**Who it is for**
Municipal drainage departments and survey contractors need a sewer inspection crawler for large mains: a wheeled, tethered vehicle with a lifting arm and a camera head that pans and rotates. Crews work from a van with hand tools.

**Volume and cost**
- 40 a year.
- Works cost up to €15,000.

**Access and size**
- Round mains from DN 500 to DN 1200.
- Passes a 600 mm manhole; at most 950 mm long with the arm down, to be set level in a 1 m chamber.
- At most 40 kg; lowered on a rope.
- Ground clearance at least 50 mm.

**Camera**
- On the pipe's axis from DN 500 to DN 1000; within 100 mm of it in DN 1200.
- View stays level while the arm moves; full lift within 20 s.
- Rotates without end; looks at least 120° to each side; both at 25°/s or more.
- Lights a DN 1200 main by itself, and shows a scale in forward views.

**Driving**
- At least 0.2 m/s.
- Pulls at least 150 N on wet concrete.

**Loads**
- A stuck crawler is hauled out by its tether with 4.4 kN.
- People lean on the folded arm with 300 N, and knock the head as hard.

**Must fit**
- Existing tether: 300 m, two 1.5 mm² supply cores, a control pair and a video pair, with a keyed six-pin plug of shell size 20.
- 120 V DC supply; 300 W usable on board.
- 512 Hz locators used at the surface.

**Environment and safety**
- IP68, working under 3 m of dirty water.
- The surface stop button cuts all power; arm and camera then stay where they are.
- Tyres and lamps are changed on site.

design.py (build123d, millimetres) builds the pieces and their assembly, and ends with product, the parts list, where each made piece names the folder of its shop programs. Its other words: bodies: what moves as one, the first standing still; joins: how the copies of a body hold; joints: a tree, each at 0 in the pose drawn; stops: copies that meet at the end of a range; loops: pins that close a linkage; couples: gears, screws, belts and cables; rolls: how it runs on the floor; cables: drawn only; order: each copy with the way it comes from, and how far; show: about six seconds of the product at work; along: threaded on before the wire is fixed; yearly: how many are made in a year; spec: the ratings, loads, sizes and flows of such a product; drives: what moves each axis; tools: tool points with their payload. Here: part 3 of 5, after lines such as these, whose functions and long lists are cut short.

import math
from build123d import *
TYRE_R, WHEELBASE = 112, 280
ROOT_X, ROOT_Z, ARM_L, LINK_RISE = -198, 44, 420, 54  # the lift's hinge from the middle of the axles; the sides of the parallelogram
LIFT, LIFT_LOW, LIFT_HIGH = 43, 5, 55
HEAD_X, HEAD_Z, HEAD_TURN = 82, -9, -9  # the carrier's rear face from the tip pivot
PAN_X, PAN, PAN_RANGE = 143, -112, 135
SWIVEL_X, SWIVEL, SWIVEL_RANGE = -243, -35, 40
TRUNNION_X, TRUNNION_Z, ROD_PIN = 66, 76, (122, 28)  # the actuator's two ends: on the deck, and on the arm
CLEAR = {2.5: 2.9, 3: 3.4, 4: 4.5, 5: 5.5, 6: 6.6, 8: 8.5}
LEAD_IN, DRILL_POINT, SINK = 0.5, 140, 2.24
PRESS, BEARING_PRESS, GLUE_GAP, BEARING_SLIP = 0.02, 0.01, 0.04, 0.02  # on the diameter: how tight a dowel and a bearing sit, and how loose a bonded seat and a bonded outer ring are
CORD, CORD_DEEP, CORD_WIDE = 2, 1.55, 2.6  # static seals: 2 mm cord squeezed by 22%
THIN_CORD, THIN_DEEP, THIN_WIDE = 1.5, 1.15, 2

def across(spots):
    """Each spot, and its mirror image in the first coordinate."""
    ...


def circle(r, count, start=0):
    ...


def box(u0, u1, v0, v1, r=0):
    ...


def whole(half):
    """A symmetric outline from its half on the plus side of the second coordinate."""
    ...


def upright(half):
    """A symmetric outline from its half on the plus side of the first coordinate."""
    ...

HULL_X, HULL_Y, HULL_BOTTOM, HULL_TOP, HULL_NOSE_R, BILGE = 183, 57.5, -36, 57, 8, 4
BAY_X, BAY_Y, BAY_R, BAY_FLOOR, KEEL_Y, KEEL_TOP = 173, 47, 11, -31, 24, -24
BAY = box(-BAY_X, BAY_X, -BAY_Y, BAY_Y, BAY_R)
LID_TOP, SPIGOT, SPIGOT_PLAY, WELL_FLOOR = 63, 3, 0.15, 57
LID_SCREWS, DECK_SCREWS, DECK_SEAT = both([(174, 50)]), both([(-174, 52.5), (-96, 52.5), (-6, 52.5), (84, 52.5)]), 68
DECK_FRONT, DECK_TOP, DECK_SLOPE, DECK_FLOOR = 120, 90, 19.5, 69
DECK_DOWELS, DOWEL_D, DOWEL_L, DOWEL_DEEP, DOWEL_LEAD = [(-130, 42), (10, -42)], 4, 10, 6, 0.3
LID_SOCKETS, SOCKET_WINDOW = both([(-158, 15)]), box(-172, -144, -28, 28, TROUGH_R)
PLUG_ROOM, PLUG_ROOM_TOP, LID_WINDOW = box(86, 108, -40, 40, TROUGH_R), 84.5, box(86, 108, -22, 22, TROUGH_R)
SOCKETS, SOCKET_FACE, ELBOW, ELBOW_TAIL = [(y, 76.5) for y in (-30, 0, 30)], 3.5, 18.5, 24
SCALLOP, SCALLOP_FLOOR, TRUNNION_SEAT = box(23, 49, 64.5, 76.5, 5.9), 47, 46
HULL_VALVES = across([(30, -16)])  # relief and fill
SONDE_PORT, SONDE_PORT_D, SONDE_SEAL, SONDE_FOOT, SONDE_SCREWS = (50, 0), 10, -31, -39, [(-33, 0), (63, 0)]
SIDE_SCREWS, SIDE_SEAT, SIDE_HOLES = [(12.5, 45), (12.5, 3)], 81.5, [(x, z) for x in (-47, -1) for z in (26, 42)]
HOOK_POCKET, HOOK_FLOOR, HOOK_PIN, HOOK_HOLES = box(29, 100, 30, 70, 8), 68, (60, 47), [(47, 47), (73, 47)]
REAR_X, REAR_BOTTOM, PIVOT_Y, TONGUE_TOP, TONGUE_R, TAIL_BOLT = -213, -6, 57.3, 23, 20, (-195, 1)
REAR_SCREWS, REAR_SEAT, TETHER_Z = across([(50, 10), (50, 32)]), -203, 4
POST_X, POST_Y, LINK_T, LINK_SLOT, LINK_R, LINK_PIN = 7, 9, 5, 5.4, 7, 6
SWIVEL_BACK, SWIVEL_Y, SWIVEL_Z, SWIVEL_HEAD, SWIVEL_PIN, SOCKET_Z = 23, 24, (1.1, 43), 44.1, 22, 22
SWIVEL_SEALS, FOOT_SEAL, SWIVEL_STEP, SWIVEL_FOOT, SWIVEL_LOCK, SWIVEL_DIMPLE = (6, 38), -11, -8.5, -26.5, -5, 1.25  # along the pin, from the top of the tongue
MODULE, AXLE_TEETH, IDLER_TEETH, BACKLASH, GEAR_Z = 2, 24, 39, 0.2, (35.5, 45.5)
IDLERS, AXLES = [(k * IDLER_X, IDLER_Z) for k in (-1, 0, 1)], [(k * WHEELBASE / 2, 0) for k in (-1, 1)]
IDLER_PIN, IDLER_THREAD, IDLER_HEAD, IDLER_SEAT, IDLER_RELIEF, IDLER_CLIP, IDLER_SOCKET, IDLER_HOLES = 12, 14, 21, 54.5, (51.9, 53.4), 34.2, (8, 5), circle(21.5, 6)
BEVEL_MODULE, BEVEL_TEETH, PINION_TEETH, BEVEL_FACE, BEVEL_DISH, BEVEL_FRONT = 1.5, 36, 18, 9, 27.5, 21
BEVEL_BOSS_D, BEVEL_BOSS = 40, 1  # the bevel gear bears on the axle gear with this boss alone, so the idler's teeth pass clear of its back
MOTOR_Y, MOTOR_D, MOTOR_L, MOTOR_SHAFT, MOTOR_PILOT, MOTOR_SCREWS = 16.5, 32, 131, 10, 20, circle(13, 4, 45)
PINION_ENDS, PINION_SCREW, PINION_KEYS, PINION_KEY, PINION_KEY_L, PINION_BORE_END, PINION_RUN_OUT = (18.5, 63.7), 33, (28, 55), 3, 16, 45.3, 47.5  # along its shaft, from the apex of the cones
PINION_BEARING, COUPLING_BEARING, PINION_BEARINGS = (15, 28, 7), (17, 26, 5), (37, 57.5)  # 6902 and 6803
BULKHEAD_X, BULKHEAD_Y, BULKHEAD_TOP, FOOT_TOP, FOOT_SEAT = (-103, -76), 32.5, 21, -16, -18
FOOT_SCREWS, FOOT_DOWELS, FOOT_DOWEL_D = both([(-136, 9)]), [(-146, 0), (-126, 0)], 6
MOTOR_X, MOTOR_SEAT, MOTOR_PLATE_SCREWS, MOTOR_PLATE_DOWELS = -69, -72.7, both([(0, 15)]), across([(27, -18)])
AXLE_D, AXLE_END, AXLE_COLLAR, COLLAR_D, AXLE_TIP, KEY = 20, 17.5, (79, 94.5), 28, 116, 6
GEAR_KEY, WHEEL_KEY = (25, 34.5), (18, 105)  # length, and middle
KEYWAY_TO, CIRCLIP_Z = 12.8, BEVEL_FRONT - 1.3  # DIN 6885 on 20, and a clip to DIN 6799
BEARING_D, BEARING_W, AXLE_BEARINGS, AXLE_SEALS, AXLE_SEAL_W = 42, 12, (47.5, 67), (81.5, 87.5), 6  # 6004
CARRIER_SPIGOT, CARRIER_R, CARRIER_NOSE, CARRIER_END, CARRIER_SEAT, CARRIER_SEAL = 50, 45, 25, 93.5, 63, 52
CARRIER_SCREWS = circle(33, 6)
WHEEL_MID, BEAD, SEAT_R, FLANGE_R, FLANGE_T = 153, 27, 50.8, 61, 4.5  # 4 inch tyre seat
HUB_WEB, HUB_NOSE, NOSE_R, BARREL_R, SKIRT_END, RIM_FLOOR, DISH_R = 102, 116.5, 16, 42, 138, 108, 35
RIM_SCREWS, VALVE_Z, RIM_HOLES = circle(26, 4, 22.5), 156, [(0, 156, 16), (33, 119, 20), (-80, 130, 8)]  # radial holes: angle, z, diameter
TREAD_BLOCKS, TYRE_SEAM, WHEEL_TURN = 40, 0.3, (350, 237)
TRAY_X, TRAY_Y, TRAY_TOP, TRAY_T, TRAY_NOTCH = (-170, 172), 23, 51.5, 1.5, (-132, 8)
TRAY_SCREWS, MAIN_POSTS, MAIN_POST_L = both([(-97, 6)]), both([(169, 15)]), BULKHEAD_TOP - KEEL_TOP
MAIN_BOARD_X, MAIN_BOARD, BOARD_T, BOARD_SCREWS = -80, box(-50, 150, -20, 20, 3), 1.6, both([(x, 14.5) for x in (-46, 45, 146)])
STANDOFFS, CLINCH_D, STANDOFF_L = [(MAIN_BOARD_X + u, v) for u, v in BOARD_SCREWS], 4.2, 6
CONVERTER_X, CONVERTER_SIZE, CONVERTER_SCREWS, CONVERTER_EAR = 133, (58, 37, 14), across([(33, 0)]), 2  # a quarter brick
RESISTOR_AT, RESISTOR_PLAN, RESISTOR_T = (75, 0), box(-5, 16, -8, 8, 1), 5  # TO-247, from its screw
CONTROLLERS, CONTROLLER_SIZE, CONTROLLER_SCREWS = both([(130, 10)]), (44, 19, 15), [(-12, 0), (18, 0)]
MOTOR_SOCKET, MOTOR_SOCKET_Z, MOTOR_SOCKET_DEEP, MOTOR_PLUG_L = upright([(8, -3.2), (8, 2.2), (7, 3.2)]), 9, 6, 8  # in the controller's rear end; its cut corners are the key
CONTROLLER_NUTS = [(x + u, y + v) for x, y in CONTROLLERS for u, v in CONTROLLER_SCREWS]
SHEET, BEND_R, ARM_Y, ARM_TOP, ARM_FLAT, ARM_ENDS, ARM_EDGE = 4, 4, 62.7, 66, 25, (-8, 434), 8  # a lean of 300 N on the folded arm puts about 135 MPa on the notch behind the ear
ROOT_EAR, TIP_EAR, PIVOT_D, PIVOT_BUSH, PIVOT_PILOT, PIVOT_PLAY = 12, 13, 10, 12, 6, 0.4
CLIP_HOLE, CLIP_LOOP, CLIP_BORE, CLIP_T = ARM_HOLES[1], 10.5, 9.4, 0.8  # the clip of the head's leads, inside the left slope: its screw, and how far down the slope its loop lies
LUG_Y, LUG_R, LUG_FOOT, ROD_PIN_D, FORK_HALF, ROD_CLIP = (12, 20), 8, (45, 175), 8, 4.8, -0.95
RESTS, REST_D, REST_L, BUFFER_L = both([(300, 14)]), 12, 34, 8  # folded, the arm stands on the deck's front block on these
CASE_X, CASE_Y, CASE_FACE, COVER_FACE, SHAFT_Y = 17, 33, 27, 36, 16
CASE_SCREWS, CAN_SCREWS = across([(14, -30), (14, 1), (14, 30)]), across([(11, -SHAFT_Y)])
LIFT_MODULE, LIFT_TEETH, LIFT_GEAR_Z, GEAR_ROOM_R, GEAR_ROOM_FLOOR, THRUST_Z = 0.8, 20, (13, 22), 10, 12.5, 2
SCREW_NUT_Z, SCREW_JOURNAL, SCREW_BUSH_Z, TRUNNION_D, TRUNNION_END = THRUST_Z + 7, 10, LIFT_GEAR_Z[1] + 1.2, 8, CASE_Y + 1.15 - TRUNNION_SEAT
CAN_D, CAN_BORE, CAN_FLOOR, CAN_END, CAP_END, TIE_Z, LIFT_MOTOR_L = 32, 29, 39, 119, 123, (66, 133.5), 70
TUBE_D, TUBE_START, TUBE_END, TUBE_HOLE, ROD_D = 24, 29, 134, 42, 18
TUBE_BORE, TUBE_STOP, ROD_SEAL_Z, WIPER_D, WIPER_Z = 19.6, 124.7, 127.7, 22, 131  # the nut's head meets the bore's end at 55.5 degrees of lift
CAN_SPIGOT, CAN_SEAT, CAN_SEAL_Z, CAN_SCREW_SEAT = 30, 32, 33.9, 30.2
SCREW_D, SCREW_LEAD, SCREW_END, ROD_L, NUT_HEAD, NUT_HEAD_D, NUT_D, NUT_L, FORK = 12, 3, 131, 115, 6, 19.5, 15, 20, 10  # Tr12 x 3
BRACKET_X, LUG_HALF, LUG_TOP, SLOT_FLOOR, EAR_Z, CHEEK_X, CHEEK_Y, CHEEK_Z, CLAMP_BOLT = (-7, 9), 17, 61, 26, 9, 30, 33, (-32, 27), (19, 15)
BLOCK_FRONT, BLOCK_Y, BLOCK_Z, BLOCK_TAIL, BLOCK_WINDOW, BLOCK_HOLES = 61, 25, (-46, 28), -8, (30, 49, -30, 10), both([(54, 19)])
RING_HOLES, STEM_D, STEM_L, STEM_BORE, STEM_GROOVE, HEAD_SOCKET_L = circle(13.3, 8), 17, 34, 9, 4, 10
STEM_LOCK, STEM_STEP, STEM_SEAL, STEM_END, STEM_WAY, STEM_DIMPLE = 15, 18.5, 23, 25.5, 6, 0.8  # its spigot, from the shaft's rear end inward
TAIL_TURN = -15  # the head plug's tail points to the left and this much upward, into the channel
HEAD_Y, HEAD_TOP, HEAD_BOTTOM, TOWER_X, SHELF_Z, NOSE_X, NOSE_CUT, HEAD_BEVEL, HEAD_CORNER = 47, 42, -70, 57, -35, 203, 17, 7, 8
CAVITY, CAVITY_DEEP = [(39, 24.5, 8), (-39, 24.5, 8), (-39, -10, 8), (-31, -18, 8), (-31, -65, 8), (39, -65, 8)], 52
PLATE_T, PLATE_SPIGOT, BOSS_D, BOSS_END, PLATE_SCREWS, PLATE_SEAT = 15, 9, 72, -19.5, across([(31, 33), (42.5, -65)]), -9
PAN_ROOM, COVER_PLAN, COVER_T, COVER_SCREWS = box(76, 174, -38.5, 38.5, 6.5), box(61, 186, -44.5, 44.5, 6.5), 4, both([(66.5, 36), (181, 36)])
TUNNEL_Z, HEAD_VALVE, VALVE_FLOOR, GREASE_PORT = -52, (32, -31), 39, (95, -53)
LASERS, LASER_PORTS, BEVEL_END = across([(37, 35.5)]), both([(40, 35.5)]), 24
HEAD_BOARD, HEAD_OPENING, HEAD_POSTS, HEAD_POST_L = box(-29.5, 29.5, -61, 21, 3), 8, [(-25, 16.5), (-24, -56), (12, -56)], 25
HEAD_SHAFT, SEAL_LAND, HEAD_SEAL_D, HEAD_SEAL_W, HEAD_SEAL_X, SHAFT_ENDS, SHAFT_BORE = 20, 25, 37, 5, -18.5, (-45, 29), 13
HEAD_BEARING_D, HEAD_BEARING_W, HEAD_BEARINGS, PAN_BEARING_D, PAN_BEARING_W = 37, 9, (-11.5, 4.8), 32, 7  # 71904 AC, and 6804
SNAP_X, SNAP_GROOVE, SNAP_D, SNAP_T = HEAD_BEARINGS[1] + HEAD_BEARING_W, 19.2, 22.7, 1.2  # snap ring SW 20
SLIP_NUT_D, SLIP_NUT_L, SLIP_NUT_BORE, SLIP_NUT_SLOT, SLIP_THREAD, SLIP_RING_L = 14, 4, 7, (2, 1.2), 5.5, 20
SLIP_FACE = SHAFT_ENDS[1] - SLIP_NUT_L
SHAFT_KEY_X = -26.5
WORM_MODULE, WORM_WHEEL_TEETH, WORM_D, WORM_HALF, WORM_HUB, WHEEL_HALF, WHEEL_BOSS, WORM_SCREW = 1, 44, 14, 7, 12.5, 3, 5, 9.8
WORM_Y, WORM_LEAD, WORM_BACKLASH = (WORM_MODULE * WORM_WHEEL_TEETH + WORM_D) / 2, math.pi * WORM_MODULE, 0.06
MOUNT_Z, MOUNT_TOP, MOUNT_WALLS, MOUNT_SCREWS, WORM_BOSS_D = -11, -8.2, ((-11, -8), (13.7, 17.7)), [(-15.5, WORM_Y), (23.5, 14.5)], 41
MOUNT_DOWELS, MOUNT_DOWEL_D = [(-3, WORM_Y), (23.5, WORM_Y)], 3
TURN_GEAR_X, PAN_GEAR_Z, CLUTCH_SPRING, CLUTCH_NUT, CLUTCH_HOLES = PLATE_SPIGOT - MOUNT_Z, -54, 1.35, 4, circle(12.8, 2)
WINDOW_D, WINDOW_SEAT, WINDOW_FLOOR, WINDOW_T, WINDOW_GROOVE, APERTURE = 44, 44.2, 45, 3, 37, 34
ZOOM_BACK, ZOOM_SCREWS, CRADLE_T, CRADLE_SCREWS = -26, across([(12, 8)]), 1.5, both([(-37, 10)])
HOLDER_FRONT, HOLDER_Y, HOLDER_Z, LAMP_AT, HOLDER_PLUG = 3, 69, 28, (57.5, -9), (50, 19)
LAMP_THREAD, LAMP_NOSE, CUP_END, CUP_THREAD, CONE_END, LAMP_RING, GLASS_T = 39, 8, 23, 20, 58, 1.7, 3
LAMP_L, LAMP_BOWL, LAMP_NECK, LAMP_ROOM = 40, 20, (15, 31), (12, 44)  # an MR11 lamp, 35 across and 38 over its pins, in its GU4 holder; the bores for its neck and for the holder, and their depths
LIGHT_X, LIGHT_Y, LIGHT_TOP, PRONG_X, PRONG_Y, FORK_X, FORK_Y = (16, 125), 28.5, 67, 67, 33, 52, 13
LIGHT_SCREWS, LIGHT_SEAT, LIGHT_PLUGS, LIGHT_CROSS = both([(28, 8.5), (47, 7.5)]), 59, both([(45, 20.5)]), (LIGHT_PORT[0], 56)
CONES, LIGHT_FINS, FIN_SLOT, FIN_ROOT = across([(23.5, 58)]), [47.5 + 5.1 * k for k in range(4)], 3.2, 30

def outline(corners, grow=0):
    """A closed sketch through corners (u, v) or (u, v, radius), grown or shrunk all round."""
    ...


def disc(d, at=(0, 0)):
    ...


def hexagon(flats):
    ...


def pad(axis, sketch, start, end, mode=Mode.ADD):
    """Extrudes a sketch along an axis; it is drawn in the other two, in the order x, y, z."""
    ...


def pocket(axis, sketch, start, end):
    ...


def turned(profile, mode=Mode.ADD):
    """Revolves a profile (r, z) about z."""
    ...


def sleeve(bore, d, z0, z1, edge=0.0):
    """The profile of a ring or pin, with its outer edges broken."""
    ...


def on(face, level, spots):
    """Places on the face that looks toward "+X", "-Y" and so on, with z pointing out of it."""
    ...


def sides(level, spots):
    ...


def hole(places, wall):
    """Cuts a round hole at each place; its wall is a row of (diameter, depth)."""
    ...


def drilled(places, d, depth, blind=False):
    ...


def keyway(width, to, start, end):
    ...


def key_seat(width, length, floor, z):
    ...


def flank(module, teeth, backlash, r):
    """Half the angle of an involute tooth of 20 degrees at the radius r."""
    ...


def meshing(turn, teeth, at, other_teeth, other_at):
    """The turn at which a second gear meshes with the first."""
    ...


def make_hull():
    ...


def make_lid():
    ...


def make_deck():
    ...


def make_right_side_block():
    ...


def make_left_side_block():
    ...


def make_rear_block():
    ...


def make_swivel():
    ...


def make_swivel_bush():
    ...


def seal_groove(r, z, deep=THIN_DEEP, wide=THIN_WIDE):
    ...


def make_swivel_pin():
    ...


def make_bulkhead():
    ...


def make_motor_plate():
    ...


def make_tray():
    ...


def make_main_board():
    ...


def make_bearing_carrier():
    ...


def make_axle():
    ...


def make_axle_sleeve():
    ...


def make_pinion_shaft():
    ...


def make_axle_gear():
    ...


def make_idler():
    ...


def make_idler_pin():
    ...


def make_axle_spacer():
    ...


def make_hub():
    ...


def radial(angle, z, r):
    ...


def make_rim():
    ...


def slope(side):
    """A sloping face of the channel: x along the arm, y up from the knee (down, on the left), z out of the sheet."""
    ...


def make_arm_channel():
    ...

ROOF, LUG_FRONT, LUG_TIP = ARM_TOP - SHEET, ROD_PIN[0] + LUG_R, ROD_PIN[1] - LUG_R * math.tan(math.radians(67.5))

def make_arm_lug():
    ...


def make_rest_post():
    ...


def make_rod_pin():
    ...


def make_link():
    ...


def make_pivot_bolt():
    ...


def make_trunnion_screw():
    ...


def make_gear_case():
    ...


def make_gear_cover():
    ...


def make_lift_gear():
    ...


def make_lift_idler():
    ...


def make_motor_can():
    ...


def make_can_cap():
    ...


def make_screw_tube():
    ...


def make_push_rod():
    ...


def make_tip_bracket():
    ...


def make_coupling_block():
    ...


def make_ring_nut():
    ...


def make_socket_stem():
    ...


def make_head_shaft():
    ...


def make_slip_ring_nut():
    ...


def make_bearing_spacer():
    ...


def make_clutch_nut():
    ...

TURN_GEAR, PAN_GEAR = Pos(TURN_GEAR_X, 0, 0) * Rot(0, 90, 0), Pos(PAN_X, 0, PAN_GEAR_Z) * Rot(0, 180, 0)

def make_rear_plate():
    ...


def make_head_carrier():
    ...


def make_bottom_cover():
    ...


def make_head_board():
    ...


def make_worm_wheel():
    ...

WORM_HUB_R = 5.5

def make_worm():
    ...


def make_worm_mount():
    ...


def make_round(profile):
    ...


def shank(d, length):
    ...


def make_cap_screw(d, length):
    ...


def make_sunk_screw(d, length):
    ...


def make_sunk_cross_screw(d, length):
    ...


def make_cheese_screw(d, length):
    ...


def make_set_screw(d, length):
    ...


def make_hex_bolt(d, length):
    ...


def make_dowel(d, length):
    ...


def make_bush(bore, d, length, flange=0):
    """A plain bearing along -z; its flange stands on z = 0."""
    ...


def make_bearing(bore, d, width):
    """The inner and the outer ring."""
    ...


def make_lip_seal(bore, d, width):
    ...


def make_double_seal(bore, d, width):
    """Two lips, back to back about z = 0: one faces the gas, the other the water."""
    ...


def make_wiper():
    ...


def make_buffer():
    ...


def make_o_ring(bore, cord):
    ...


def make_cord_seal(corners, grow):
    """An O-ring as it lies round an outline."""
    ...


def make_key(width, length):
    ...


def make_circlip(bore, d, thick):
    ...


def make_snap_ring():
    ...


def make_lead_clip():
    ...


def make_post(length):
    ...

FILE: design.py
def make_tyre():
    with BuildSketch() as section:
        with BuildLine():
            Polyline((104, 0), (102.5, 10), (97, 20))
            ThreePointArc((97, 20), (80, 28), (62, 21))
            Polyline((62, 21), (SEAT_R, 19), (SEAT_R, BEAD), (FLANGE_R + 0.2, BEAD), (FLANGE_R + 0.6, 30))
            ThreePointArc((FLANGE_R + 0.6, 30), (74, 32.8), (85, 32.4))
            Polyline((85, 32.4), (85.6, 32.9), (86.2, 32.2), (89.4, 31.6), (90.2, 32.4), (91.2, 31.2))
            ThreePointArc((91.2, 31.2), (99.5, 28), (107, 23))
            TangentArc((TYRE_R - TYRE_SEAM, 0.5), (107, 23), tangent=(0, 1))
            Polyline((TYRE_R - TYRE_SEAM, 0.5), (TYRE_R, 0.3), (TYRE_R, 0), (104, 0))  # the mould's seam
        make_face()
        mirror(about=Plane.XZ)
    with BuildPart() as groove:  # a kinked groove across the shoulder, and a notch in the side of the block next to it
        pad("X", [(-2, 6), (2, 6), (4, 14), (2.4, 20), (3, 37), (-3, 37), (-3.6, 20), (-1.5, 14)], 90, 115)
        pad("Y", [(115, 5), (108, 5), (106, 14), (101, 23), (92, 30), (92, 38), (115, 38)], -6, 6, Mode.INTERSECT)
    with BuildPart() as notch:
        pad("Y", [(93, 29.6), (102, 24.6), (104, 29), (93, 34)], -1.2, 1.2)
    step = 360 / TREAD_BLOCKS
    with BuildPart() as tyre:
        turned(section.sketch)
        add([cut.part.moved(Rot(0, 0, step * (k + shift + side / 2)) * Rot(180 * side, 0, 0)) for cut, shift in ((groove, 0.25), (notch, 0.75)) for side in (0, 1) for k in range(TREAD_BLOCKS)], mode=Mode.SUBTRACT)
    return tyre.part


def make_inner_tube():
    shape = [(SEAT_R, 18.8, 2), (62, 20.8), (80, 27.8, 14), (96.8, 19.6, 5), (102.3, 9.7, 5)]
    with BuildPart() as tube:
        turned(outline(whole(shape)) - outline(whole(shape), -1.2))
    return tube.part


VALVE_BEND = Pos(DISH_R - 6, 0, VALVE_Z) * Rot(0, 0, 225) * Rot(0, 90, 0)


def make_tyre_valve():
    with BuildPart() as valve:
        pad("X", disc(15.8, (0, VALVE_Z)), SEAT_R - 5, SEAT_R)
        pad("X", disc(6.5, (0, VALVE_Z)), DISH_R - 6, SEAT_R - 5)
        pad("Z", disc(2 * SEAT_R), VALVE_Z - 10, VALVE_Z + 10, Mode.INTERSECT)
        with Locations(VALVE_BEND):
            Sphere(3.6)
            Cylinder(3.25, 14, align=(Align.CENTER, Align.CENTER, Align.MIN))
        with Locations(VALVE_BEND * Pos(0, 0, 16)):
            Cylinder(3.85, 6)
    return valve.part


def make_valve_cap(length):
    return make_round([(3.85, 0), (4.8, 0), (4.8, length, 2), (0, length), (0, 6), (3.85, 6)])


def make_fill_valve():
    with BuildPart() as valve:  # M8 x 1 below, Vg8 above
        turned([*shank(8, 7), (3.85, 0), (3.85, 12), (0, 12)])
        pad("Z", hexagon(11), 0, 4)
    return valve.part


def make_relief_valve():
    with BuildPart() as valve:  # M8 x 1; it lets off under the rim of its cap
        turned([*shank(8, 7), (4.5, 0), (4.5, 3.5), (5.5, 3.5), (5.5, 5), (5, 5.5), (0, 5.5)])
        pad("Z", hexagon(12), 0, 3)
    return valve.part


def bevel_teeth(teeth, other, front, back, hub):
    """A straight bevel gear about z, with the apex of its cones at the origin and a tooth on +x."""
    cone, m = math.atan2(teeth, other), BEVEL_MODULE
    reach, virtual = m * math.hypot(teeth, other) / 2, teeth / math.cos(cone)
    toe, pitch = 1 - BEVEL_FACE / reach, m * virtual / 2
    heel = lambda up, side=0: Vector(reach * math.sin(cone) + up * math.cos(cone), side, reach * math.cos(cone) - up * math.sin(cone))
    rz = lambda v: (v.X, v.Z)
    root, tip = heel(-1.6 * m), heel(0.95 * m)
    turned([(0, front), (toe * root.X - 0.5, front), rz(root * toe), rz(tip * toe), rz(tip), rz(root), *([(root.X, back)] if hub is None else [(hub, root.Z), (hub, back)]), (0, back)])
    gap = [(r, math.pi / virtual - flank(m, virtual, 0.2, r)) for r in (pitch + k * m for k in (-1.2, -0.6, 0, 0.55, 1.1))]
    edge = [heel(r * math.cos(a) - pitch, s * r * math.sin(a)) for s in (1, -1) for r, a in gap[::s]]
    cutter = Solid.make_loft([Wire.make_polygon([p * k for p in edge]) for k in (toe - 0.08, 1.05)], ruled=True)
    add([cutter.moved(Rot(0, 0, 360 * (k + 0.5) / teeth)) for k in range(teeth)], mode=Mode.SUBTRACT)


def make_bevel_gear():
    back = GEAR_Z[0] - MOTOR_Y
    with BuildPart() as wheel:
        bevel_teeth(BEVEL_TEETH, PINION_TEETH, BEVEL_DISH - MOTOR_Y, back - BEVEL_BOSS, None)
        pad("Z", disc(BEVEL_BOSS_D), back - BEVEL_BOSS, back)
        pad("Z", disc(30), BEVEL_FRONT - MOTOR_Y, BEVEL_DISH - MOTOR_Y)
        pocket("Z", disc(AXLE_D + 0.02), 0, 30)
        keyway(KEY, KEYWAY_TO, 0, 30)
    return wheel.part


def make_bevel_pinion():
    with BuildPart() as pinion:
        bevel_teeth(PINION_TEETH, BEVEL_TEETH, 19.8, PINION_BEARINGS[0], 9.5)
        pocket("Z", disc(MOTOR_SHAFT), 0, 40)
        keyway(PINION_KEY, MOTOR_SHAFT / 2 + 1.4, 0, 40)
        drilled([radial(180, PINION_SCREW, 9.5)], 4, 7)
    return pinion.part


def make_gearmotor(d, length, pilot, shaft, screws=()):
    """The case: gearhead, motor and encoder along +z from the mounting face."""
    r = d / 2
    with BuildPart() as case:
        turned([(shaft / 2 + 0.05, -pilot[1]), (pilot[0] / 2, -pilot[1]), (pilot[0] / 2, 0), (r, 0), *seal_groove(r, 0.42 * length, 0.5, 1.5), (r, 0.88 * length), (r - 1, 0.88 * length), (r - 1, length), (0, length), (0, 8), (shaft / 2 + 0.05, 8)])
        if screws:
            drilled(on("-Z", 0, screws), 3, 6)
    return case.part


def make_drive_motor_shaft():
    with BuildPart() as shaft:  # z from the apex of the bevel pair's cones
        turned(sleeve(0, MOTOR_SHAFT - 0.02, PINION_BORE_END + 0.7, MOTOR_X - AXLES[0][0] + 7.9, 0.3))
        key_seat(PINION_KEY, PINION_KEY_L, MOTOR_SHAFT / 2 - 1.8, PINION_KEYS[1])
    return shaft.part


def make_head_motor_shaft():
    with BuildPart() as shaft:
        turned(sleeve(0, 4, -28.5, 7.9, 0.3))
        pocket("Z", box(1.5, 4, -4, 4), -10.5, -5)
    return shaft.part


def make_lift_motor_shaft():
    with BuildPart() as shaft:
        turned([(0, LIFT_GEAR_Z[0]), (4, LIFT_GEAR_Z[0]), (4, LIFT_GEAR_Z[1]), (5, LIFT_GEAR_Z[1]), (5, CAN_FLOOR + 7.9), (0, CAN_FLOOR + 7.9)])
        key_seat(2, 7, 2.8, sum(LIFT_GEAR_Z) / 2)
    return shaft.part


def make_lead_screw():
    with BuildPart() as screw:
        turned([(0, THRUST_Z + 3.7), (4, THRUST_Z + 3.7), (4, LIFT_GEAR_Z[1]), (SCREW_JOURNAL / 2, LIFT_GEAR_Z[1]), (SCREW_JOURNAL / 2, TUBE_START), (SCREW_D / 2, TUBE_START + 1),
                (SCREW_D / 2, SCREW_END - 1), (SCREW_D / 2 - 1, SCREW_END), (0, SCREW_END)])
        key_seat(2, 7, 2.8, sum(LIFT_GEAR_Z) / 2)
    return screw.part


MAGNET_SEAT = radial(215, NUT_HEAD / 2, NUT_HEAD_D / 2 - 1.8)


def make_lead_nut():
    bore, spigot = SCREW_D / 2 + 0.05, (NUT_D - GLUE_GAP) / 2
    with BuildPart() as nut:
        turned([(bore, 0), (NUT_HEAD_D / 2, 0), (NUT_HEAD_D / 2, NUT_HEAD), (spigot, NUT_HEAD), (spigot, NUT_L - 0.5), (bore, NUT_L - 0.5)])
        drilled([MAGNET_SEAT * Pos(0, 0, 2)], 4 + GLUE_GAP, 2)
    return nut.part


def make_thin_nut():
    with BuildPart() as nut:
        turned([(4, 0), (6.5, 0), (7.5, 0.8), (7.5, 3.2), (6.5, 4), (4, 4)])
        pocket("Z", disc(20) - hexagon(13), 0, 4)
    return nut.part


def make_pull_dowel():
    with BuildPart() as dowel:  # ISO 8735
        turned(sleeve(0, FOOT_DOWEL_D, 0, 16, 0.6))
        drilled(on("+Z", 16, [(0, 0)]), 4, 7)
    return dowel.part


def make_cable_tie(d, lead, width):
    """Round a body of diameter d, and the limit switch's lead beside it."""
    r, thick = d / 2, 0.27 * width
    lean = math.asin((r - lead) / (r + lead))
    at = lambda radius, angle: (-radius * math.cos(angle + math.pi / 4), -radius * math.sin(angle + math.pi / 4))
    loop = lambda grow: disc(d + 2 * grow) + disc(2 * (lead + grow), at(r + lead, 0)) + outline([
        at(r + grow, lean - math.pi / 2), *[tuple(Vector(at(r + lead, 0)) + at(lead + grow, s * (math.pi / 2 - lean)))[:2] for s in (-1, 1)], at(r + grow, math.pi / 2 - lean)])
    with BuildPart() as tie:
        pad("Z", loop(thick) - loop(0), -width / 2, width / 2)
        pad("Z", outline(box(r + thick / 2, r + width, -0.55 * width, 0.55 * width)).rotate(Axis.Z, 125), -0.7 * width, 0.7 * width)
    return tie.part


def make_gland(thread, flats, high):
    with BuildPart() as gland:
        turned([(2.5, -8), (thread / 2, -8), (thread / 2, 0.27 * high), (0.55 * flats, 0.27 * high), (0.55 * flats, 0.75 * high), (0.4 * flats, high), (2.5, high)])
        pad("Z", hexagon(flats) - disc(5), 0, 0.16 * high)
    return gland.part


def make_deck_socket():
    return make_round([(0, -11), (7, -11), (7, 0), (9, 0), (9, 2), (8, SOCKET_FACE), (5.5, SOCKET_FACE), (5.5, -6), (0, -6)])

def make_plug(grip, tail, mouth=2.5):
    """A keyed push-pull plug, from its socket's face."""
    rings = [p for k in range(1, int(grip / 4.5)) for p in seal_groove(7.5, 4.5 * k + 0.5, 0.5, 0.8)]
    with BuildPart() as plug:
        turned([(0, -9), (5, -9), (5.5, -8.5), (5.5, 0), (7.5, 0), *rings, (7.5, grip), (6.6, grip + 0.6), (6.6, grip + tail - 1), (5.8, grip + tail), (mouth, grip + tail), (mouth, grip + tail - 3), (0, grip + tail - 3)])
        add([Solid.make_box(1, 0.8, grip - 4, Plane((7, -0.4, 4))).moved(Rot(0, 0, 36 * k)) for k in range(10)], mode=Mode.SUBTRACT)
    return plug.part


def make_elbow_plug(mouth=2.5):
    """The same plug, with its tail turned toward +x."""
    with BuildPart() as plug:
        add(make_plug(12, 4))
        pad("Z", disc(13), 13, ELBOW)
        pad("X", disc(13, (0, ELBOW)), 0, ELBOW_TAIL)
        with Locations((0, 0, ELBOW)):
            Sphere(6.8)
        drilled(on("+X", ELBOW_TAIL, [(0, ELBOW)]), 2 * mouth, 3)
    return plug.part


def make_tether_socket():
    with BuildPart() as socket:  # shell size 20 with a screw collar, six pins
        turned([(0, -6.4), (12, -6.4), (12, 0), (19, 0), (19, 3), (22, 3), (23, 4), (23, 17), (22, 18), (16, 18), (16, 6), (0, 6)])
        for at in circle(8, 6):
            pad("Z", disc(2.4, at), 6, 14)
        pad("Z", box(14, 16.5, -1.5, 1.5), 6, 16)
    return socket.part


def module(length, width, high):
    pad("Z", box(-length / 2, length / 2, -width / 2, width / 2, 1), 0, high)


def make_converter():
    reach = CONVERTER_SCREWS[1][0] + 4
    with BuildPart() as converter:  # potted, on a base plate with two ears
        module(*CONVERTER_SIZE)
        pad("Z", box(-reach, reach, -6, 6, 2), 0, CONVERTER_EAR)
        drilled(on("+Z", CONVERTER_EAR, CONVERTER_SCREWS), CLEAR[3], CONVERTER_EAR)
    return converter.part


def make_drive_controller():
    length, _, high = CONTROLLER_SIZE
    with BuildPart() as controller:
        module(*CONTROLLER_SIZE)
        pocket("X", [(u, v + MOTOR_SOCKET_Z) for u, v in MOTOR_SOCKET], -length / 2, MOTOR_SOCKET_DEEP - length / 2)
        drilled(on("+Z", high, CONTROLLER_SCREWS), CLEAR[3], high)
    return controller.part


def make_motor_plug():
    with BuildPart() as plug:
        pad("X", outline(MOTOR_SOCKET, PRESS), 0, MOTOR_SOCKET_DEEP - 0.2)
        pad("X", box(-8.5, 8.5, -4, 4, 1), -MOTOR_PLUG_L, 0)
    return plug.part


def make_brake_resistor():
    with BuildPart() as resistor:  # the hull is its heat sink
        pad("Z", RESISTOR_PLAN, 0, RESISTOR_T)
        drilled(on("+Z", RESISTOR_T, [(0, 0)]), CLEAR[3], RESISTOR_T)
    return resistor.part


def make_sonde():
    (back, _), (front, _), r = *SONDE_SCREWS, SONDE_PORT_D / 2 - 0.02
    with BuildPart() as sonde:  # a plastic pod under the keel, so that no metal encloses its coil
        pad("Z", box(back - 6, front + 6, -11, 11, 6), SONDE_FOOT, HULL_BOTTOM)
        pad("X", upright([(10, SONDE_FOOT - 17, 9), (10, SONDE_FOOT)]), back + 6, front - 6)
        with Locations(SONDE_PORT):
            add(make_round([(0, HULL_BOTTOM), (r, HULL_BOTTOM), *seal_groove(r, SONDE_SEAL), (r, SONDE_SEAL + 3), (r - LEAD_IN, SONDE_SEAL + 3.5), (0, SONDE_SEAL + 3.5)]))
        drilled(on("-Z", SONDE_FOOT, SONDE_SCREWS), CLEAR[4], HULL_BOTTOM - SONDE_FOOT)
    return sonde.part


def make_laser():
    with BuildPart() as laser:
        turned([*shank(8, 6), (4, 21), (4.7, 21), (4.7, 27.5), (4.2, 28), (1.5, 28), (1.5, 27), (0, 27)])
        pad("Z", hexagon(12), 0, 21)
        turned(sleeve(8.4, 11, 0, 0.75), Mode.SUBTRACT)
    return laser.part


def make_zoom_camera():
    with BuildPart() as zoom:
        pad("X", box(-20, 20, -18, 23, 2), ZOOM_BACK, 24)
        pad("X", disc(34), 24, 41.5)
        hole(on("+X", 41.5, [(0, 0)]), [(30, 0), (22, 2.5), (22, 3), (12, 1.8), (0, 1.4)])
        drilled(on("-X", ZOOM_BACK, ZOOM_SCREWS), 3, 6)
    return zoom.part


def make_lamp():
    neck, foot = LAMP_NECK[0] / 2 - 0.5, 0.5 - LAMP_NECK[1]
    return make_round([(0, -LAMP_L), (5.5, -LAMP_L), (5.5, foot), (neck, foot), (neck, 0.5 - LAMP_BOWL), (14, -9.7), (16, -2), (17.5, -2), (17.5, 0), (15.5, 0), (12, -7, 12), (4, -15), (2.5, -15), (2.5, -5, 2), (0, -5)])


def make_lamp_glass():
    with BuildPart() as glass:  # ribbed, to spread the beam
        turned(sleeve(0, 37.5, 0, GLASS_T, 0.2))
        for k in range(-5, 6):
            reach = math.sqrt(16.5 ** 2 - (2.8 * abs(k) + 1) ** 2)
            pocket("Y", [(2.8 * k - 1, GLASS_T), (2.8 * k, GLASS_T - 0.7), (2.8 * k + 1, GLASS_T)], -reach, reach)
    return glass.part


def make_limit_switch():
    with BuildPart() as switch:  # under the screw tube; one reed stays shut by the nut's magnet at each end, untouched, and slows the drive on to its stop
        pad("Z", box(-15, -8, -11, -5), COVER_FACE + 0.5, 128)
        pocket("Z", disc(TUBE_D), COVER_FACE, 128)
    return switch.part


# ---- Where the links stand
CHASSIS = Pos(0, 0, TYRE_R)
SIDES = [CHASSIS * Rot(90, 0, 0), CHASSIS * Rot(0, 0, 180) * Rot(90, 0, 0)]  # right and left: z outward
IDLER_TURNS = [meshing(WHEEL_TURN[0], AXLE_TEETH, AXLES[0], IDLER_TEETH, IDLERS[0])]
for _a, _b in zip(IDLERS, IDLERS[1:]):
    IDLER_TURNS.append(meshing(IDLER_TURNS[-1], IDLER_TEETH, _a, IDLER_TEETH, _b))
_last, _step = meshing(IDLER_TURNS[-1], IDLER_TEETH, IDLERS[-1], AXLE_TEETH, AXLES[1]), 360 / AXLE_TEETH
AXLE_TURNS = [WHEEL_TURN[0], _last + _step * round((WHEEL_TURN[1] - _last) / _step)]
_ends = [(SIDES[0], 0), (SIDES[0], 1), (SIDES[1], 1), (SIDES[1], 0)]  # right rear, right front, left rear, left front
STUBS = [side * Pos(*AXLES[k]) for side, k in _ends]
WHEELS = [side * Pos(*AXLES[k]) * Rot(0, 0, AXLE_TURNS[k]) for side, k in _ends]
PINS = [side * Pos(*at) for side in SIDES for at in IDLERS]
IDLER_PLACES = [p * Rot(0, 0, turn) for p, turn in zip(PINS, 2 * IDLER_TURNS)]
APEXES = [CHASSIS * Pos(AXLES[0][0], s * MOTOR_Y, 0) * Rot(0, 90, 0) for s in (-1, 1)]
PINIONS = [apex * Rot(0, 0, (start + 180 / PINION_TEETH - turn * BEVEL_TEETH / PINION_TEETH) % (360 / PINION_TEETH)) for apex, start, turn in zip(APEXES, (-90, 90), AXLE_TURNS)]
MOTOR_FACE = Pos(0, 0, MOTOR_X - AXLES[0][0])
PIVOT = CHASSIS * Pos(SWIVEL_X, 0, TONGUE_TOP)
TETHER = PIVOT * Rot(0, 0, SWIVEL)
ROOT = CHASSIS * Pos(ROOT_X, 0, ROOT_Z)
ARM = ROOT * Rot(0, -LIFT, 0)
LINK = ROOT * Pos(0, 0, LINK_RISE) * Rot(0, -LIFT, 0)
TIP = Pos((ARM * Pos(ARM_L, 0, 0)).position)
TRUNNION, EYE = (CHASSIS * Pos(TRUNNION_X, 0, TRUNNION_Z)).position, (ARM * Pos(ROD_PIN[0], 0, ROD_PIN[1])).position
REACH, PUSH = (EYE - TRUNNION).length, (EYE - TRUNNION).normalized()
ACTUATOR = Pos(TRUNNION) * Rot(0, math.degrees(math.atan2(PUSH.X, PUSH.Z)), 0)
CAN, TUBE = ACTUATOR * Pos(0, -SHAFT_Y), ACTUATOR * Pos(0, SHAFT_Y)
ROD = TUBE * Pos(0, 0, REACH)
EYE_PIN = ROD * on("+Y", -ROD_D / 2, [(0, 0)])[0]
LIFT_IDLER_TURN = meshing(0, LIFT_TEETH, (0, -SHAFT_Y), LIFT_TEETH, (0, 0))
SCREW = TUBE * Rot(0, 0, meshing(LIFT_IDLER_TURN, LIFT_TEETH, (0, 0), LIFT_TEETH, (0, SHAFT_Y)))
NECK = TIP * Pos(HEAD_X, 0, HEAD_Z)
SHAFT = NECK * Rot(0, 90, 0) * Rot(0, 0, 90)
HEAD = NECK * Rot(HEAD_TURN, 0, 0)
CAMERA = HEAD * Pos(PAN_X, 0, 0) * Rot(0, 0, PAN)
GEARS = [HEAD * TURN_GEAR, HEAD * PAN_GEAR]
WORMS = [g * Pos(0, WORM_Y) * Rot(0, 90, 0) * Rot(0, 0, 90) for g in GEARS]
CUPS = [CAMERA * p for p in on("+X", HOLDER_FRONT, across([LAMP_AT]))]
CONE_PLACES = [HEAD * p for p in on("+X", LIGHT_X[1], CONES)]
LAMPS = [*[p * Pos(0, 0, CUP_END) for p in CUPS], *[p * Pos(0, 0, CONE_END) for p in CONE_PLACES]]
WINDOW = CAMERA * on("+X", WINDOW_FLOOR, [(0, 0)])[0]
RELIEF_VALVES = [CHASSIS * on("-X", -HULL_X, HULL_VALVES)[0], HEAD * on("+Y", HEAD_Y, [HEAD_VALVE])[0]]
FILL_VALVES = [CHASSIS * on("-X", -HULL_X, HULL_VALVES)[1], HEAD * on("-Y", -VALVE_FLOOR, [HEAD_VALVE])[0], HEAD * on("-X", LIGHT_X[0], [(0, LIGHT_CROSS[1])])[0]]
PIVOTS = [frame * p for frame in (ROOT, TIP) for p in sides(PIVOT_Y, [(0, 0)])]
DECK_SOCKETS = [CHASSIS * p for p in on("+X", DECK_FRONT, SOCKETS)]
LID_PLUGS = [CHASSIS * p for p in on("+Z", LID_TOP + SOCKET_FACE, LID_SOCKETS)]
STEM = SHAFT * Pos(0, 0, SHAFT_ENDS[0]) * Rot(180, 0, 0)
HEAD_PLUG = STEM * Pos(0, 0, STEM_L + HEAD_SOCKET_L) * Rot(0, 0, TAIL_TURN)
CLIP = ARM * slope(1) * Pos(CLIP_HOLE[0], -CLIP_HOLE[1], -SHEET) * Rot(180, 0, 0)
REST_ENDS = [ARM * Pos(*at, ROOF - REST_L) for at in RESTS]
LASER_PLACES = [HEAD * p * Rot(0, 0, 30) for p in on("+X", TOWER_X, LASERS)]
CONVERTER, RESISTOR = CHASSIS * Pos(CONVERTER_X, 0, KEEL_TOP), CHASSIS * Pos(*RESISTOR_AT, KEEL_TOP)
CONTROLLER_PLACES = [CHASSIS * Pos(*at, BULKHEAD_TOP + TRAY_T) for at in CONTROLLERS]
MOTOR_PLUGS = [p * Pos(-CONTROLLER_SIZE[0] / 2, 0, MOTOR_SOCKET_Z) for p in CONTROLLER_PLACES]
MAIN_BOARD_Z, HEAD_BOARD_X = BULKHEAD_TOP + STANDOFF_L, PLATE_SPIGOT + HEAD_POST_L


def up(z):
    return Pos(0, 0, z)


def copies(piece, frames, places=(Location(),)):
    """The piece at each of the places, in each of the frames."""
    return [frame * place * piece for frame in (frames if isinstance(frames, list) else [frames]) for place in places]


if __name__ == "__main__":
    FLIP, THIN_SEAT = Rot(180, 0, 0), THIN_DEEP / 2
    axle_inner, axle_outer = make_bearing(AXLE_D, BEARING_D, BEARING_W)
    head_inner, head_outer = make_bearing(HEAD_SHAFT, HEAD_BEARING_D, HEAD_BEARING_W)
    pinion_inner, pinion_outer = make_bearing(*PINION_BEARING)
    coupling_inner, coupling_outer = make_bearing(*COUPLING_BEARING)
    pan_inner, pan_outer = make_bearing(HEAD_SHAFT, PAN_BEARING_D, PAN_BEARING_W)
    head_bearings, pan_bearing = [SHAFT * up(x) for x in HEAD_BEARINGS], GEARS[1] * up(-WHEEL_BOSS - PAN_BEARING_W)
    rebate, groove = CORD_WIDE / 2 - SPIGOT_PLAY, CORD_WIDE / 2
    assembly = Compound(children=[
        CHASSIS * make_hull(),  # Hull-1
        CHASSIS * make_lid(),  # Lid-1
        CHASSIS * up(HULL_TOP - CORD_DEEP / 2) * make_cord_seal(BAY, rebate),  # Lid seal-1
        *copies(make_sunk_cross_screw(4, 16), CHASSIS, on("+Z", LID_TOP, LID_SCREWS)),  # Lid screw
        CHASSIS * make_deck(),  # Deck-1
        CHASSIS * up(LID_TOP + CORD_DEEP / 2) * make_cord_seal(PLUG_ROOM, 1.5 + groove),  # Deck seal-1
        *copies(make_cheese_screw(4, 20), CHASSIS, on("+Z", DECK_SEAT, DECK_SCREWS)),  # Deck screw
        *copies(make_dowel(DOWEL_D, DOWEL_L), CHASSIS, on("+Z", LID_TOP - DOWEL_L / 2, DECK_DOWELS)),  # Deck dowel
        *copies(make_deck_socket(), DECK_SOCKETS),  # Deck socket
        DECK_SOCKETS[0] * up(SOCKET_FACE) * make_plug(23, 17),  # Blind plug-1
        *copies(make_plug(23, 16), DECK_SOCKETS[1:], [up(SOCKET_FACE)]),  # Lead plug
        *copies(make_deck_socket(), LID_PLUGS, [up(-SOCKET_FACE)]),  # Lid socket
        *copies(make_elbow_plug(), LID_PLUGS),  # Actuator plug
        CHASSIS * make_right_side_block(),  # Right side block-1
        CHASSIS * make_left_side_block(),  # Left side block-1
        *copies(make_cap_screw(5, 30), CHASSIS, sides(SIDE_SEAT, SIDE_SCREWS)),  # Side screw
        *copies(make_dowel(8, 30), CHASSIS, sides(HULL_Y + 0.5, [HOOK_PIN])),  # Hook pin
        *copies(make_fill_valve(), FILL_VALVES),  # Fill valve
        *copies(make_valve_cap(8), FILL_VALVES, [up(6)]),  # Fill cap
        *copies(make_relief_valve(), RELIEF_VALVES),  # Relief valve
        CHASSIS * make_rear_block(),  # Rear block-1
        *copies(make_cap_screw(6, 30), CHASSIS, on("-X", REAR_SEAT, REAR_SCREWS)),  # Rear screw
        *copies(make_hex_bolt(6, 8), CHASSIS, sides(PIVOT_Y, [TAIL_BOLT])),  # Tail bolt
        CHASSIS * on("-X", -HULL_X - THIN_SEAT, [(0, TETHER_Z)])[0] * make_o_ring(13, THIN_CORD),  # Rear seal-1
        TETHER * make_swivel(),  # Swivel-1
        *copies(make_swivel_bush(), TETHER, [up(SWIVEL_Z[0]) * FLIP, up(SWIVEL_Z[1])]),  # Swivel bush
        PIVOT * make_swivel_pin(),  # Swivel pin-1
        *copies(make_o_ring(19.5, THIN_CORD), PIVOT, [up(z) for z in SWIVEL_SEALS]),  # Swivel seal
        PIVOT * up(FOOT_SEAL) * make_o_ring(18.5, THIN_CORD),  # Swivel foot seal-1
        *copies(make_set_screw(5, 10), PIVOT, sides(SWIVEL_PIN / 2 - SWIVEL_DIMPLE + 9.55, [(0, SWIVEL_LOCK)])),  # Swivel screw
        TETHER * on("-X", -SWIVEL_BACK, [(0, SOCKET_Z)])[0] * make_tether_socket(),  # Tether socket-1
        *copies(make_bearing_carrier(), STUBS),  # Bearing carrier
        *copies(make_o_ring(46.5, CORD), STUBS, [up(CARRIER_SEAL)]),  # Carrier seal
        *copies(make_cap_screw(4, 12), STUBS, on("+Z", CARRIER_SEAT, CARRIER_SCREWS)),  # Carrier screw
        *copies(axle_outer, STUBS, [up(z) for z in AXLE_BEARINGS]),  # Axle bearing outer
        *copies(axle_inner, STUBS, [up(z) for z in AXLE_BEARINGS]),  # Axle bearing inner
        *copies(make_lip_seal(COLLAR_D, BEARING_D, AXLE_SEAL_W), STUBS, [up(AXLE_SEALS[0]), up(AXLE_SEALS[1] + AXLE_SEAL_W) * FLIP]),  # Axle seal
        *copies(make_axle(), WHEELS),  # Axle
        *copies(make_axle_sleeve(), WHEELS),  # Axle sleeve
        *copies(make_key(KEY, WHEEL_KEY[0]), WHEELS, [Pos(AXLE_D / 2 - 3.5, 0, WHEEL_KEY[1])]),  # Axle key
        *copies(make_key(KEY, GEAR_KEY[0]), WHEELS, [Pos(AXLE_D / 2 - 3.5, 0, GEAR_KEY[1])]),  # Gear key
        *copies(make_axle_gear(), WHEELS),  # Axle gear
        *copies(make_bevel_gear(), WHEELS[0::2], [up(MOTOR_Y)]),  # Bevel gear
        *copies(make_axle_spacer(), WHEELS[1::2]),  # Axle spacer
        *copies(make_circlip(12, 23, 1.3), STUBS, [up(CIRCLIP_Z) * Rot(0, 0, -90)]),  # Axle circlip
        *copies(make_hub(), WHEELS),  # Hub
        *copies(make_rim(), WHEELS),  # Rim
        *copies(make_cap_screw(5, 12), WHEELS, on("+Z", RIM_FLOOR, RIM_SCREWS)),  # Rim screw
        *copies(make_tyre(), WHEELS, [up(WHEEL_MID)]),  # Tyre
        *copies(make_inner_tube(), WHEELS, [up(WHEEL_MID)]),  # Inner tube
        *copies(make_tyre_valve(), WHEELS),  # Tyre valve
        *copies(make_valve_cap(13), WHEELS, [VALVE_BEND * up(13)]),  # Tyre valve cap
        *copies(make_round(sleeve(9, 28, 0, 3)), WHEELS, [up(HUB_NOSE)]),  # Wheel washer
        *copies(make_cap_screw(8, 20), WHEELS, [up(HUB_NOSE + 3)]),  # Wheel screw
        *copies(make_idler_pin(), PINS),  # Idler pin
        *copies(make_o_ring(IDLER_THREAD, THIN_CORD), PINS, [up(IDLER_SEAT - THIN_SEAT)]),  # Idler pin seal
        *copies(make_idler(), IDLER_PLACES),  # Idler
        *copies(make_bush(IDLER_PIN, IDLER_PIN + 2, 10, 20), PINS, [up(GEAR_Z[1])]),  # Idler bush
        *copies(make_circlip(9, 18.5, 1.1), PINS, [up(IDLER_CLIP) * Rot(0, 0, -90)]),  # Idler clip
        CHASSIS * make_bulkhead(),  # Bulkhead-1
        *copies(make_cap_screw(5, 12), CHASSIS, on("+Z", FOOT_SEAT, FOOT_SCREWS)),  # Bulkhead screw
        *copies(make_pull_dowel(), CHASSIS, on("+Z", KEEL_TOP - 6, FOOT_DOWELS)),  # Bulkhead dowel
        *copies(pinion_outer, APEXES, [up(PINION_BEARINGS[0])]),  # Pinion bearing outer
        *copies(pinion_inner, APEXES, [up(PINION_BEARINGS[0])]),  # Pinion bearing inner
        *copies(coupling_outer, APEXES, [up(PINION_BEARINGS[1])]),  # Coupling bearing outer
        *copies(coupling_inner, APEXES, [up(PINION_BEARINGS[1])]),  # Coupling bearing inner
        *copies(make_pinion_shaft(), PINIONS),  # Pinion shaft
        CHASSIS * make_motor_plate(),  # Motor plate-1
        *copies(make_dowel(4, 12), CHASSIS, on("+X", BULKHEAD_X[1] - 7, MOTOR_PLATE_DOWELS)),  # Motor plate dowel
        *copies(make_cap_screw(5, 16), CHASSIS, on("+X", MOTOR_X, MOTOR_PLATE_SCREWS)),  # Motor plate screw
        *copies(make_gearmotor(MOTOR_D, MOTOR_L, (MOTOR_PILOT - 0.02, 3), MOTOR_SHAFT, MOTOR_SCREWS), APEXES, [MOTOR_FACE]),  # Drive motor
        *copies(make_drive_motor_shaft(), PINIONS),  # Drive motor shaft
        *copies(make_key(PINION_KEY, PINION_KEY_L), PINIONS, [Pos(MOTOR_SHAFT / 2 - 1.8, 0, z) for z in PINION_KEYS]),  # Pinion key
        *copies(make_cap_screw(3, 8), APEXES, on("-Z", MOTOR_SEAT - AXLES[0][0], MOTOR_SCREWS)),  # Drive motor screw
        *copies(make_bevel_pinion(), PINIONS),  # Bevel pinion
        *copies(make_set_screw(4, 4), PINIONS, [radial(180, PINION_SCREW, MOTOR_SHAFT / 2 + 3.99)]),  # Pinion screw
        CHASSIS * make_sonde(),  # Sonde-1
        CHASSIS * Pos(*SONDE_PORT, SONDE_SEAL) * make_o_ring(7.5, THIN_CORD),  # Sonde seal-1
        *copies(make_cap_screw(4, 10), CHASSIS, on("-Z", SONDE_FOOT, SONDE_SCREWS)),  # Sonde screw
        CONVERTER * make_converter(),  # Converter-1
        *copies(make_cap_screw(3, 8), CONVERTER, on("+Z", CONVERTER_EAR, CONVERTER_SCREWS)),  # Converter screw
        RESISTOR * make_brake_resistor(),  # Brake resistor-1
        RESISTOR * up(RESISTOR_T) * make_cap_screw(3, 10),  # Resistor screw-1
        *copies(make_drive_controller(), CONTROLLER_PLACES),  # Drive controller
        *copies(make_cap_screw(3, 20), CONTROLLER_PLACES, on("+Z", CONTROLLER_SIZE[2], CONTROLLER_SCREWS)),  # Controller screw
        *copies(make_round([(1.5, -0.9), (CLINCH_D / 2, -0.9), (CLINCH_D / 2, 0), (3.15, 0), (3.15, 1.5), (1.5, 1.5)]), CHASSIS, on("-Z", BULKHEAD_TOP, CONTROLLER_NUTS)),  # Controller nut
        *copies(make_motor_plug(), MOTOR_PLUGS),  # Motor plug
        *copies(make_post(MAIN_POST_L), CHASSIS, on("+Z", KEEL_TOP, MAIN_POSTS)),  # Main post
        CHASSIS * make_tray(),  # Tray-1
        *copies(make_cap_screw(3, 6), CHASSIS, on("+Z", BULKHEAD_TOP + TRAY_T, TRAY_SCREWS + MAIN_POSTS)),  # Tray screw
        *copies(make_round(sleeve(3, CLINCH_D, 0, STANDOFF_L)), CHASSIS, on("+Z", BULKHEAD_TOP, STANDOFFS)),  # Standoff
        CHASSIS * Pos(MAIN_BOARD_X, 0, MAIN_BOARD_Z) * make_main_board(),  # Main board-1
        *copies(make_cap_screw(3, 6), CHASSIS, on("+Z", MAIN_BOARD_Z + BOARD_T, STANDOFFS)),  # Main board screw
        ARM * make_arm_channel(),  # Arm channel-1
        ARM * make_arm_lug(),  # Arm lug-1
        ARM * on("+Y", LUG_Y[1], [ROD_PIN])[0] * make_bush(ROD_PIN_D, ROD_PIN_D + 2, LUG_Y[1] - LUG_Y[0]),  # Lug bush-1
        CLIP * make_lead_clip(),  # Lead clip-1
        CLIP * up(2 * CLIP_T) * make_cap_screw(4, 6),  # Clip screw-1
        *copies(make_rest_post(), REST_ENDS),  # Rest post
        *copies(make_buffer(), REST_ENDS, [FLIP]),  # Rest buffer
        *copies(make_bush(PIVOT_D, PIVOT_BUSH, SHEET, 18), PIVOTS, [up(ARM_Y - SHEET - PIVOT_Y) * FLIP]),  # Pivot bush
        *copies(make_pivot_bolt(), PIVOTS),  # Pivot bolt
        LINK * Pos(0, LINK_T / 2, 0) * Rot(90, 0, 0) * make_link(),  # Link-1
        *copies(make_bush(LINK_PIN, LINK_PIN + 2, LINK_T), LINK, on("+Y", LINK_T / 2, [(0, 0), (ARM_L, 0)])),  # Link bush
        ROOT * on("+Y", -POST_Y, [(0, LINK_RISE)])[0] * make_dowel(LINK_PIN, 18),  # Root link pin-1
        TIP * on("+Y", -14, [(0, LINK_RISE)])[0] * make_dowel(LINK_PIN, 28),  # Tip link pin-1
        ACTUATOR * make_gear_case(),  # Gear case-1
        *copies(make_bush(TRUNNION_D, TRUNNION_D + 2, 6, 15), ACTUATOR, sides(CASE_Y, [(0, 0)])),  # Trunnion bush
        *copies(make_trunnion_screw(), CHASSIS, sides(TRUNNION_SEAT, [(TRUNNION_X, TRUNNION_Z)])),  # Trunnion screw
        ACTUATOR * make_gear_cover(),  # Gear cover-1
        *copies(make_cap_screw(3, 16), ACTUATOR, on("+Z", COVER_FACE, CASE_SCREWS)),  # Gear cover screw
        CAN * make_motor_can(),  # Motor can-1
        CAN * up(CAN_SEAL_Z) * make_o_ring(27.5, THIN_CORD),  # Can foot seal-1
        CAN * up(CAN_FLOOR) * make_gearmotor(28, LIFT_MOTOR_L, (15.98, 5), 10, [(x, 0) for x, _ in CAN_SCREWS]),  # Lift motor-1
        CAN * make_lift_motor_shaft(),  # Lift motor shaft-1
        *copies(make_cap_screw(3, 14), ACTUATOR, on("-Z", CAN_SCREW_SEAT, CAN_SCREWS)),  # Lift motor screw
        CAN * make_can_cap(),  # Can cap-1
        CAN * up(CAN_END - 3) * make_o_ring(26.5, THIN_CORD),  # Can seal-1
        CAN * up(CAP_END) * make_gland(8, 11, 16),  # Can gland-1
        CAN * up(TIE_Z[0]) * make_cable_tie(CAN_D, 2.3, 4.5),  # Cable tie-1
        CAN * up(TIE_Z[1]) * make_cable_tie(12.1, 4.6, 2.5),  # Gland tie-1
        *copies(make_lift_gear(), [CAN, SCREW]),  # Lift gear
        *copies(make_key(2, 7), [CAN, SCREW], [Pos(2.8, 0, sum(LIFT_GEAR_Z) / 2)]),  # Lift key
        ACTUATOR * Rot(0, 0, LIFT_IDLER_TURN) * make_lift_idler(),  # Lift idler-1
        ACTUATOR * up(GEAR_ROOM_FLOOR - 8) * make_dowel(5, 26),  # Lift idler pin-1
        TUBE * make_round(sleeve(8.2, 19, THRUST_Z, THRUST_Z + 3.5, 0.3)),  # Thrust bearing seat-1
        TUBE * make_round(sleeve(8.02, 18.6, THRUST_Z + 3.5, SCREW_NUT_Z, 0.3)),  # Thrust bearing race-1
        SCREW * up(SCREW_NUT_Z) * make_thin_nut(),  # Screw nut-1
        TUBE * up(SCREW_BUSH_Z) * FLIP * make_bush(SCREW_JOURNAL, SCREW_JOURNAL + 2, 4, 15),  # Screw bush-1
        SCREW * make_lead_screw(),  # Lead screw-1
        ROD * up(-ROD_L) * make_lead_nut(),  # Lead nut-1
        ROD * up(-ROD_L) * MAGNET_SEAT * make_round(sleeve(0, 4, 0, 1.5, 0.15)),  # Magnet-1
        TUBE * make_screw_tube(),  # Screw tube-1
        TUBE * up(ROD_SEAL_Z) * make_o_ring(17.7, THIN_CORD),  # Rod seal-1
        TUBE * make_wiper(),  # Rod wiper-1
        TUBE * make_limit_switch(),  # Limit switch-1
        ROD * make_push_rod(),  # Push rod-1
        EYE_PIN * make_rod_pin(),  # Rod pin-1
        EYE_PIN * up(ROD_CLIP) * make_circlip(6, 12, 0.7),  # Rod clip-1
        TIP * make_tip_bracket(),  # Tip bracket-1
        TIP * make_coupling_block(),  # Coupling block-1
        *copies(make_hex_bolt(8, 20), TIP, sides(CHEEK_Y, [CLAMP_BOLT])),  # Coupling bolt

        SHAFT * up(BLOCK_WINDOW[1] - HEAD_X - 11.5) * Rot(0, 0, 90) * make_ring_nut(),  # Ring nut-1
        SHAFT * up(BLOCK_WINDOW[1] - HEAD_X) * make_round(sleeve(21, 30, -1.5, 0)),  # Ring washer-1
        SHAFT * make_head_shaft(),  # Head shaft-1
        SHAFT * Pos(HEAD_SHAFT / 2 - 1.8, 0, SHAFT_KEY_X) * make_key(3, 8),  # Head key-1
        STEM * make_socket_stem(),  # Socket stem-1
        STEM * up(-STEM_SEAL) * make_o_ring(8.5, THIN_CORD),  # Stem seal-1
        STEM * radial(180, -STEM_LOCK, SHAFT_BORE / 2 - STEM_DIMPLE + 3.97) * make_set_screw(3, 4),  # Stem screw-1
        STEM * up(STEM_L) * make_round([(0, -7), (7, -7), (7, 0), (STEM_D / 2, 0), (STEM_D / 2, HEAD_SOCKET_L), (5.5, HEAD_SOCKET_L), (5.5, 0.5), (0, 0.5)]),  # Head socket-1
        HEAD_PLUG * make_elbow_plug(mouth=5),  # Head plug-1
        SHAFT * up(SLIP_FACE) * make_round([(0, -SLIP_RING_L), (6.45, -SLIP_RING_L), (6.45, 0), (2.55, 0), (2.55, -3.9), (4.1, -3.9), (4.1, -6), (0, -6)]),  # Slip ring stator-1
        SHAFT * up(SLIP_FACE) * make_round([(0, -5.9), (4, -5.9), (4, -4), (2.5, -4), (2.5, 6), (0, 6)]),  # Slip ring rotor-1
        SHAFT * up(SLIP_FACE) * make_slip_ring_nut(),  # Slip ring nut-1
        *copies(head_outer, head_bearings),  # Head bearing outer
        *copies(head_inner, head_bearings),  # Head bearing inner
        SHAFT * make_bearing_spacer(),  # Bearing spacer-1
        SHAFT * up(SNAP_X) * make_snap_ring(),  # Snap ring-1
        pan_bearing * pan_outer,  # Pan bearing outer-1
        pan_bearing * pan_inner,  # Pan bearing inner-1
        *copies(make_double_seal(SEAL_LAND, HEAD_SEAL_D, HEAD_SEAL_W), [SHAFT * up(HEAD_SEAL_X + HEAD_SEAL_W / 2), HEAD * Pos(PAN_X, 0, SHELF_Z - HEAD_SEAL_W / 2)]),  # Head seal
        *copies(make_worm_wheel(), GEARS, [Rot(0, 0, 180 / WORM_WHEEL_TEETH)]),  # Worm wheel
        *copies(make_round([(10.2, CLUTCH_SPRING - 1), (20, 0), (20, 1), (10.2, CLUTCH_SPRING)]), GEARS, [up(WHEEL_HALF)]),  # Clutch spring
        *copies(make_clutch_nut(), GEARS, [up(WHEEL_HALF + CLUTCH_SPRING)]),  # Clutch nut
        *copies(make_worm_mount(), GEARS),  # Worm mount
        *copies(make_cap_screw(3, 6), GEARS, on("+Z", MOUNT_TOP, MOUNT_SCREWS)),  # Mount screw
        *copies(make_dowel(MOUNT_DOWEL_D, 6), GEARS, on("+Z", MOUNT_TOP - 6.2, MOUNT_DOWELS)),  # Mount dowel
        *copies(make_bush(4, 5.5, 3, 9.5), WORMS, [up(MOUNT_WALLS[0][1])]),  # Worm bush
        *copies(make_worm(), WORMS),  # Worm
        *copies(make_round(sleeve(4.1, 13, 0, 1)), WORMS, [up(WORM_HUB)]),  # Worm washer
        *copies(make_set_screw(3, 4), WORMS, [radial(180, WORM_SCREW, WORM_HUB_R)]),  # Worm screw
        *copies(make_gearmotor(16, 44, (10, 3.8), 4), WORMS, [up(MOUNT_WALLS[1][1])]),  # Head motor
        *copies(make_head_motor_shaft(), WORMS, [up(MOUNT_WALLS[1][1]) * Rot(0, 0, 180)]),  # Head motor shaft
        HEAD * make_rear_plate(),  # Rear plate-1
        HEAD * on("+X", CORD_DEEP / 2, [(0, 0)])[0] * make_cord_seal(CAVITY, rebate),  # Plate seal-1
        *copies(make_cap_screw(3, 16), HEAD, on("-X", PLATE_SEAT, PLATE_SCREWS)),  # Plate screw
        *copies(make_post(HEAD_POST_L), HEAD, on("+X", PLATE_SPIGOT, HEAD_POSTS)),  # Head post
        HEAD * on("+X", HEAD_BOARD_X, [(0, 0)])[0] * make_head_board(),  # Head board-1
        *copies(make_cap_screw(3, 6), HEAD, on("+X", HEAD_BOARD_X + BOARD_T, HEAD_POSTS)),  # Head board screw
        HEAD * make_head_carrier(),  # Head carrier-1
        HEAD * make_bottom_cover(),  # Bottom cover-1
        HEAD * up(HEAD_BOTTOM + COVER_T + CORD_DEEP / 2) * make_cord_seal(PAN_ROOM, 1.2 + groove),  # Cover seal-1
        *copies(make_sunk_screw(3, 10), HEAD, on("-Z", HEAD_BOTTOM, COVER_SCREWS)),  # Cover screw
        HEAD * on("-Y", 4.5 - HEAD_Y, [GREASE_PORT])[0] * make_cap_screw(4, 5),  # Grease screw-1
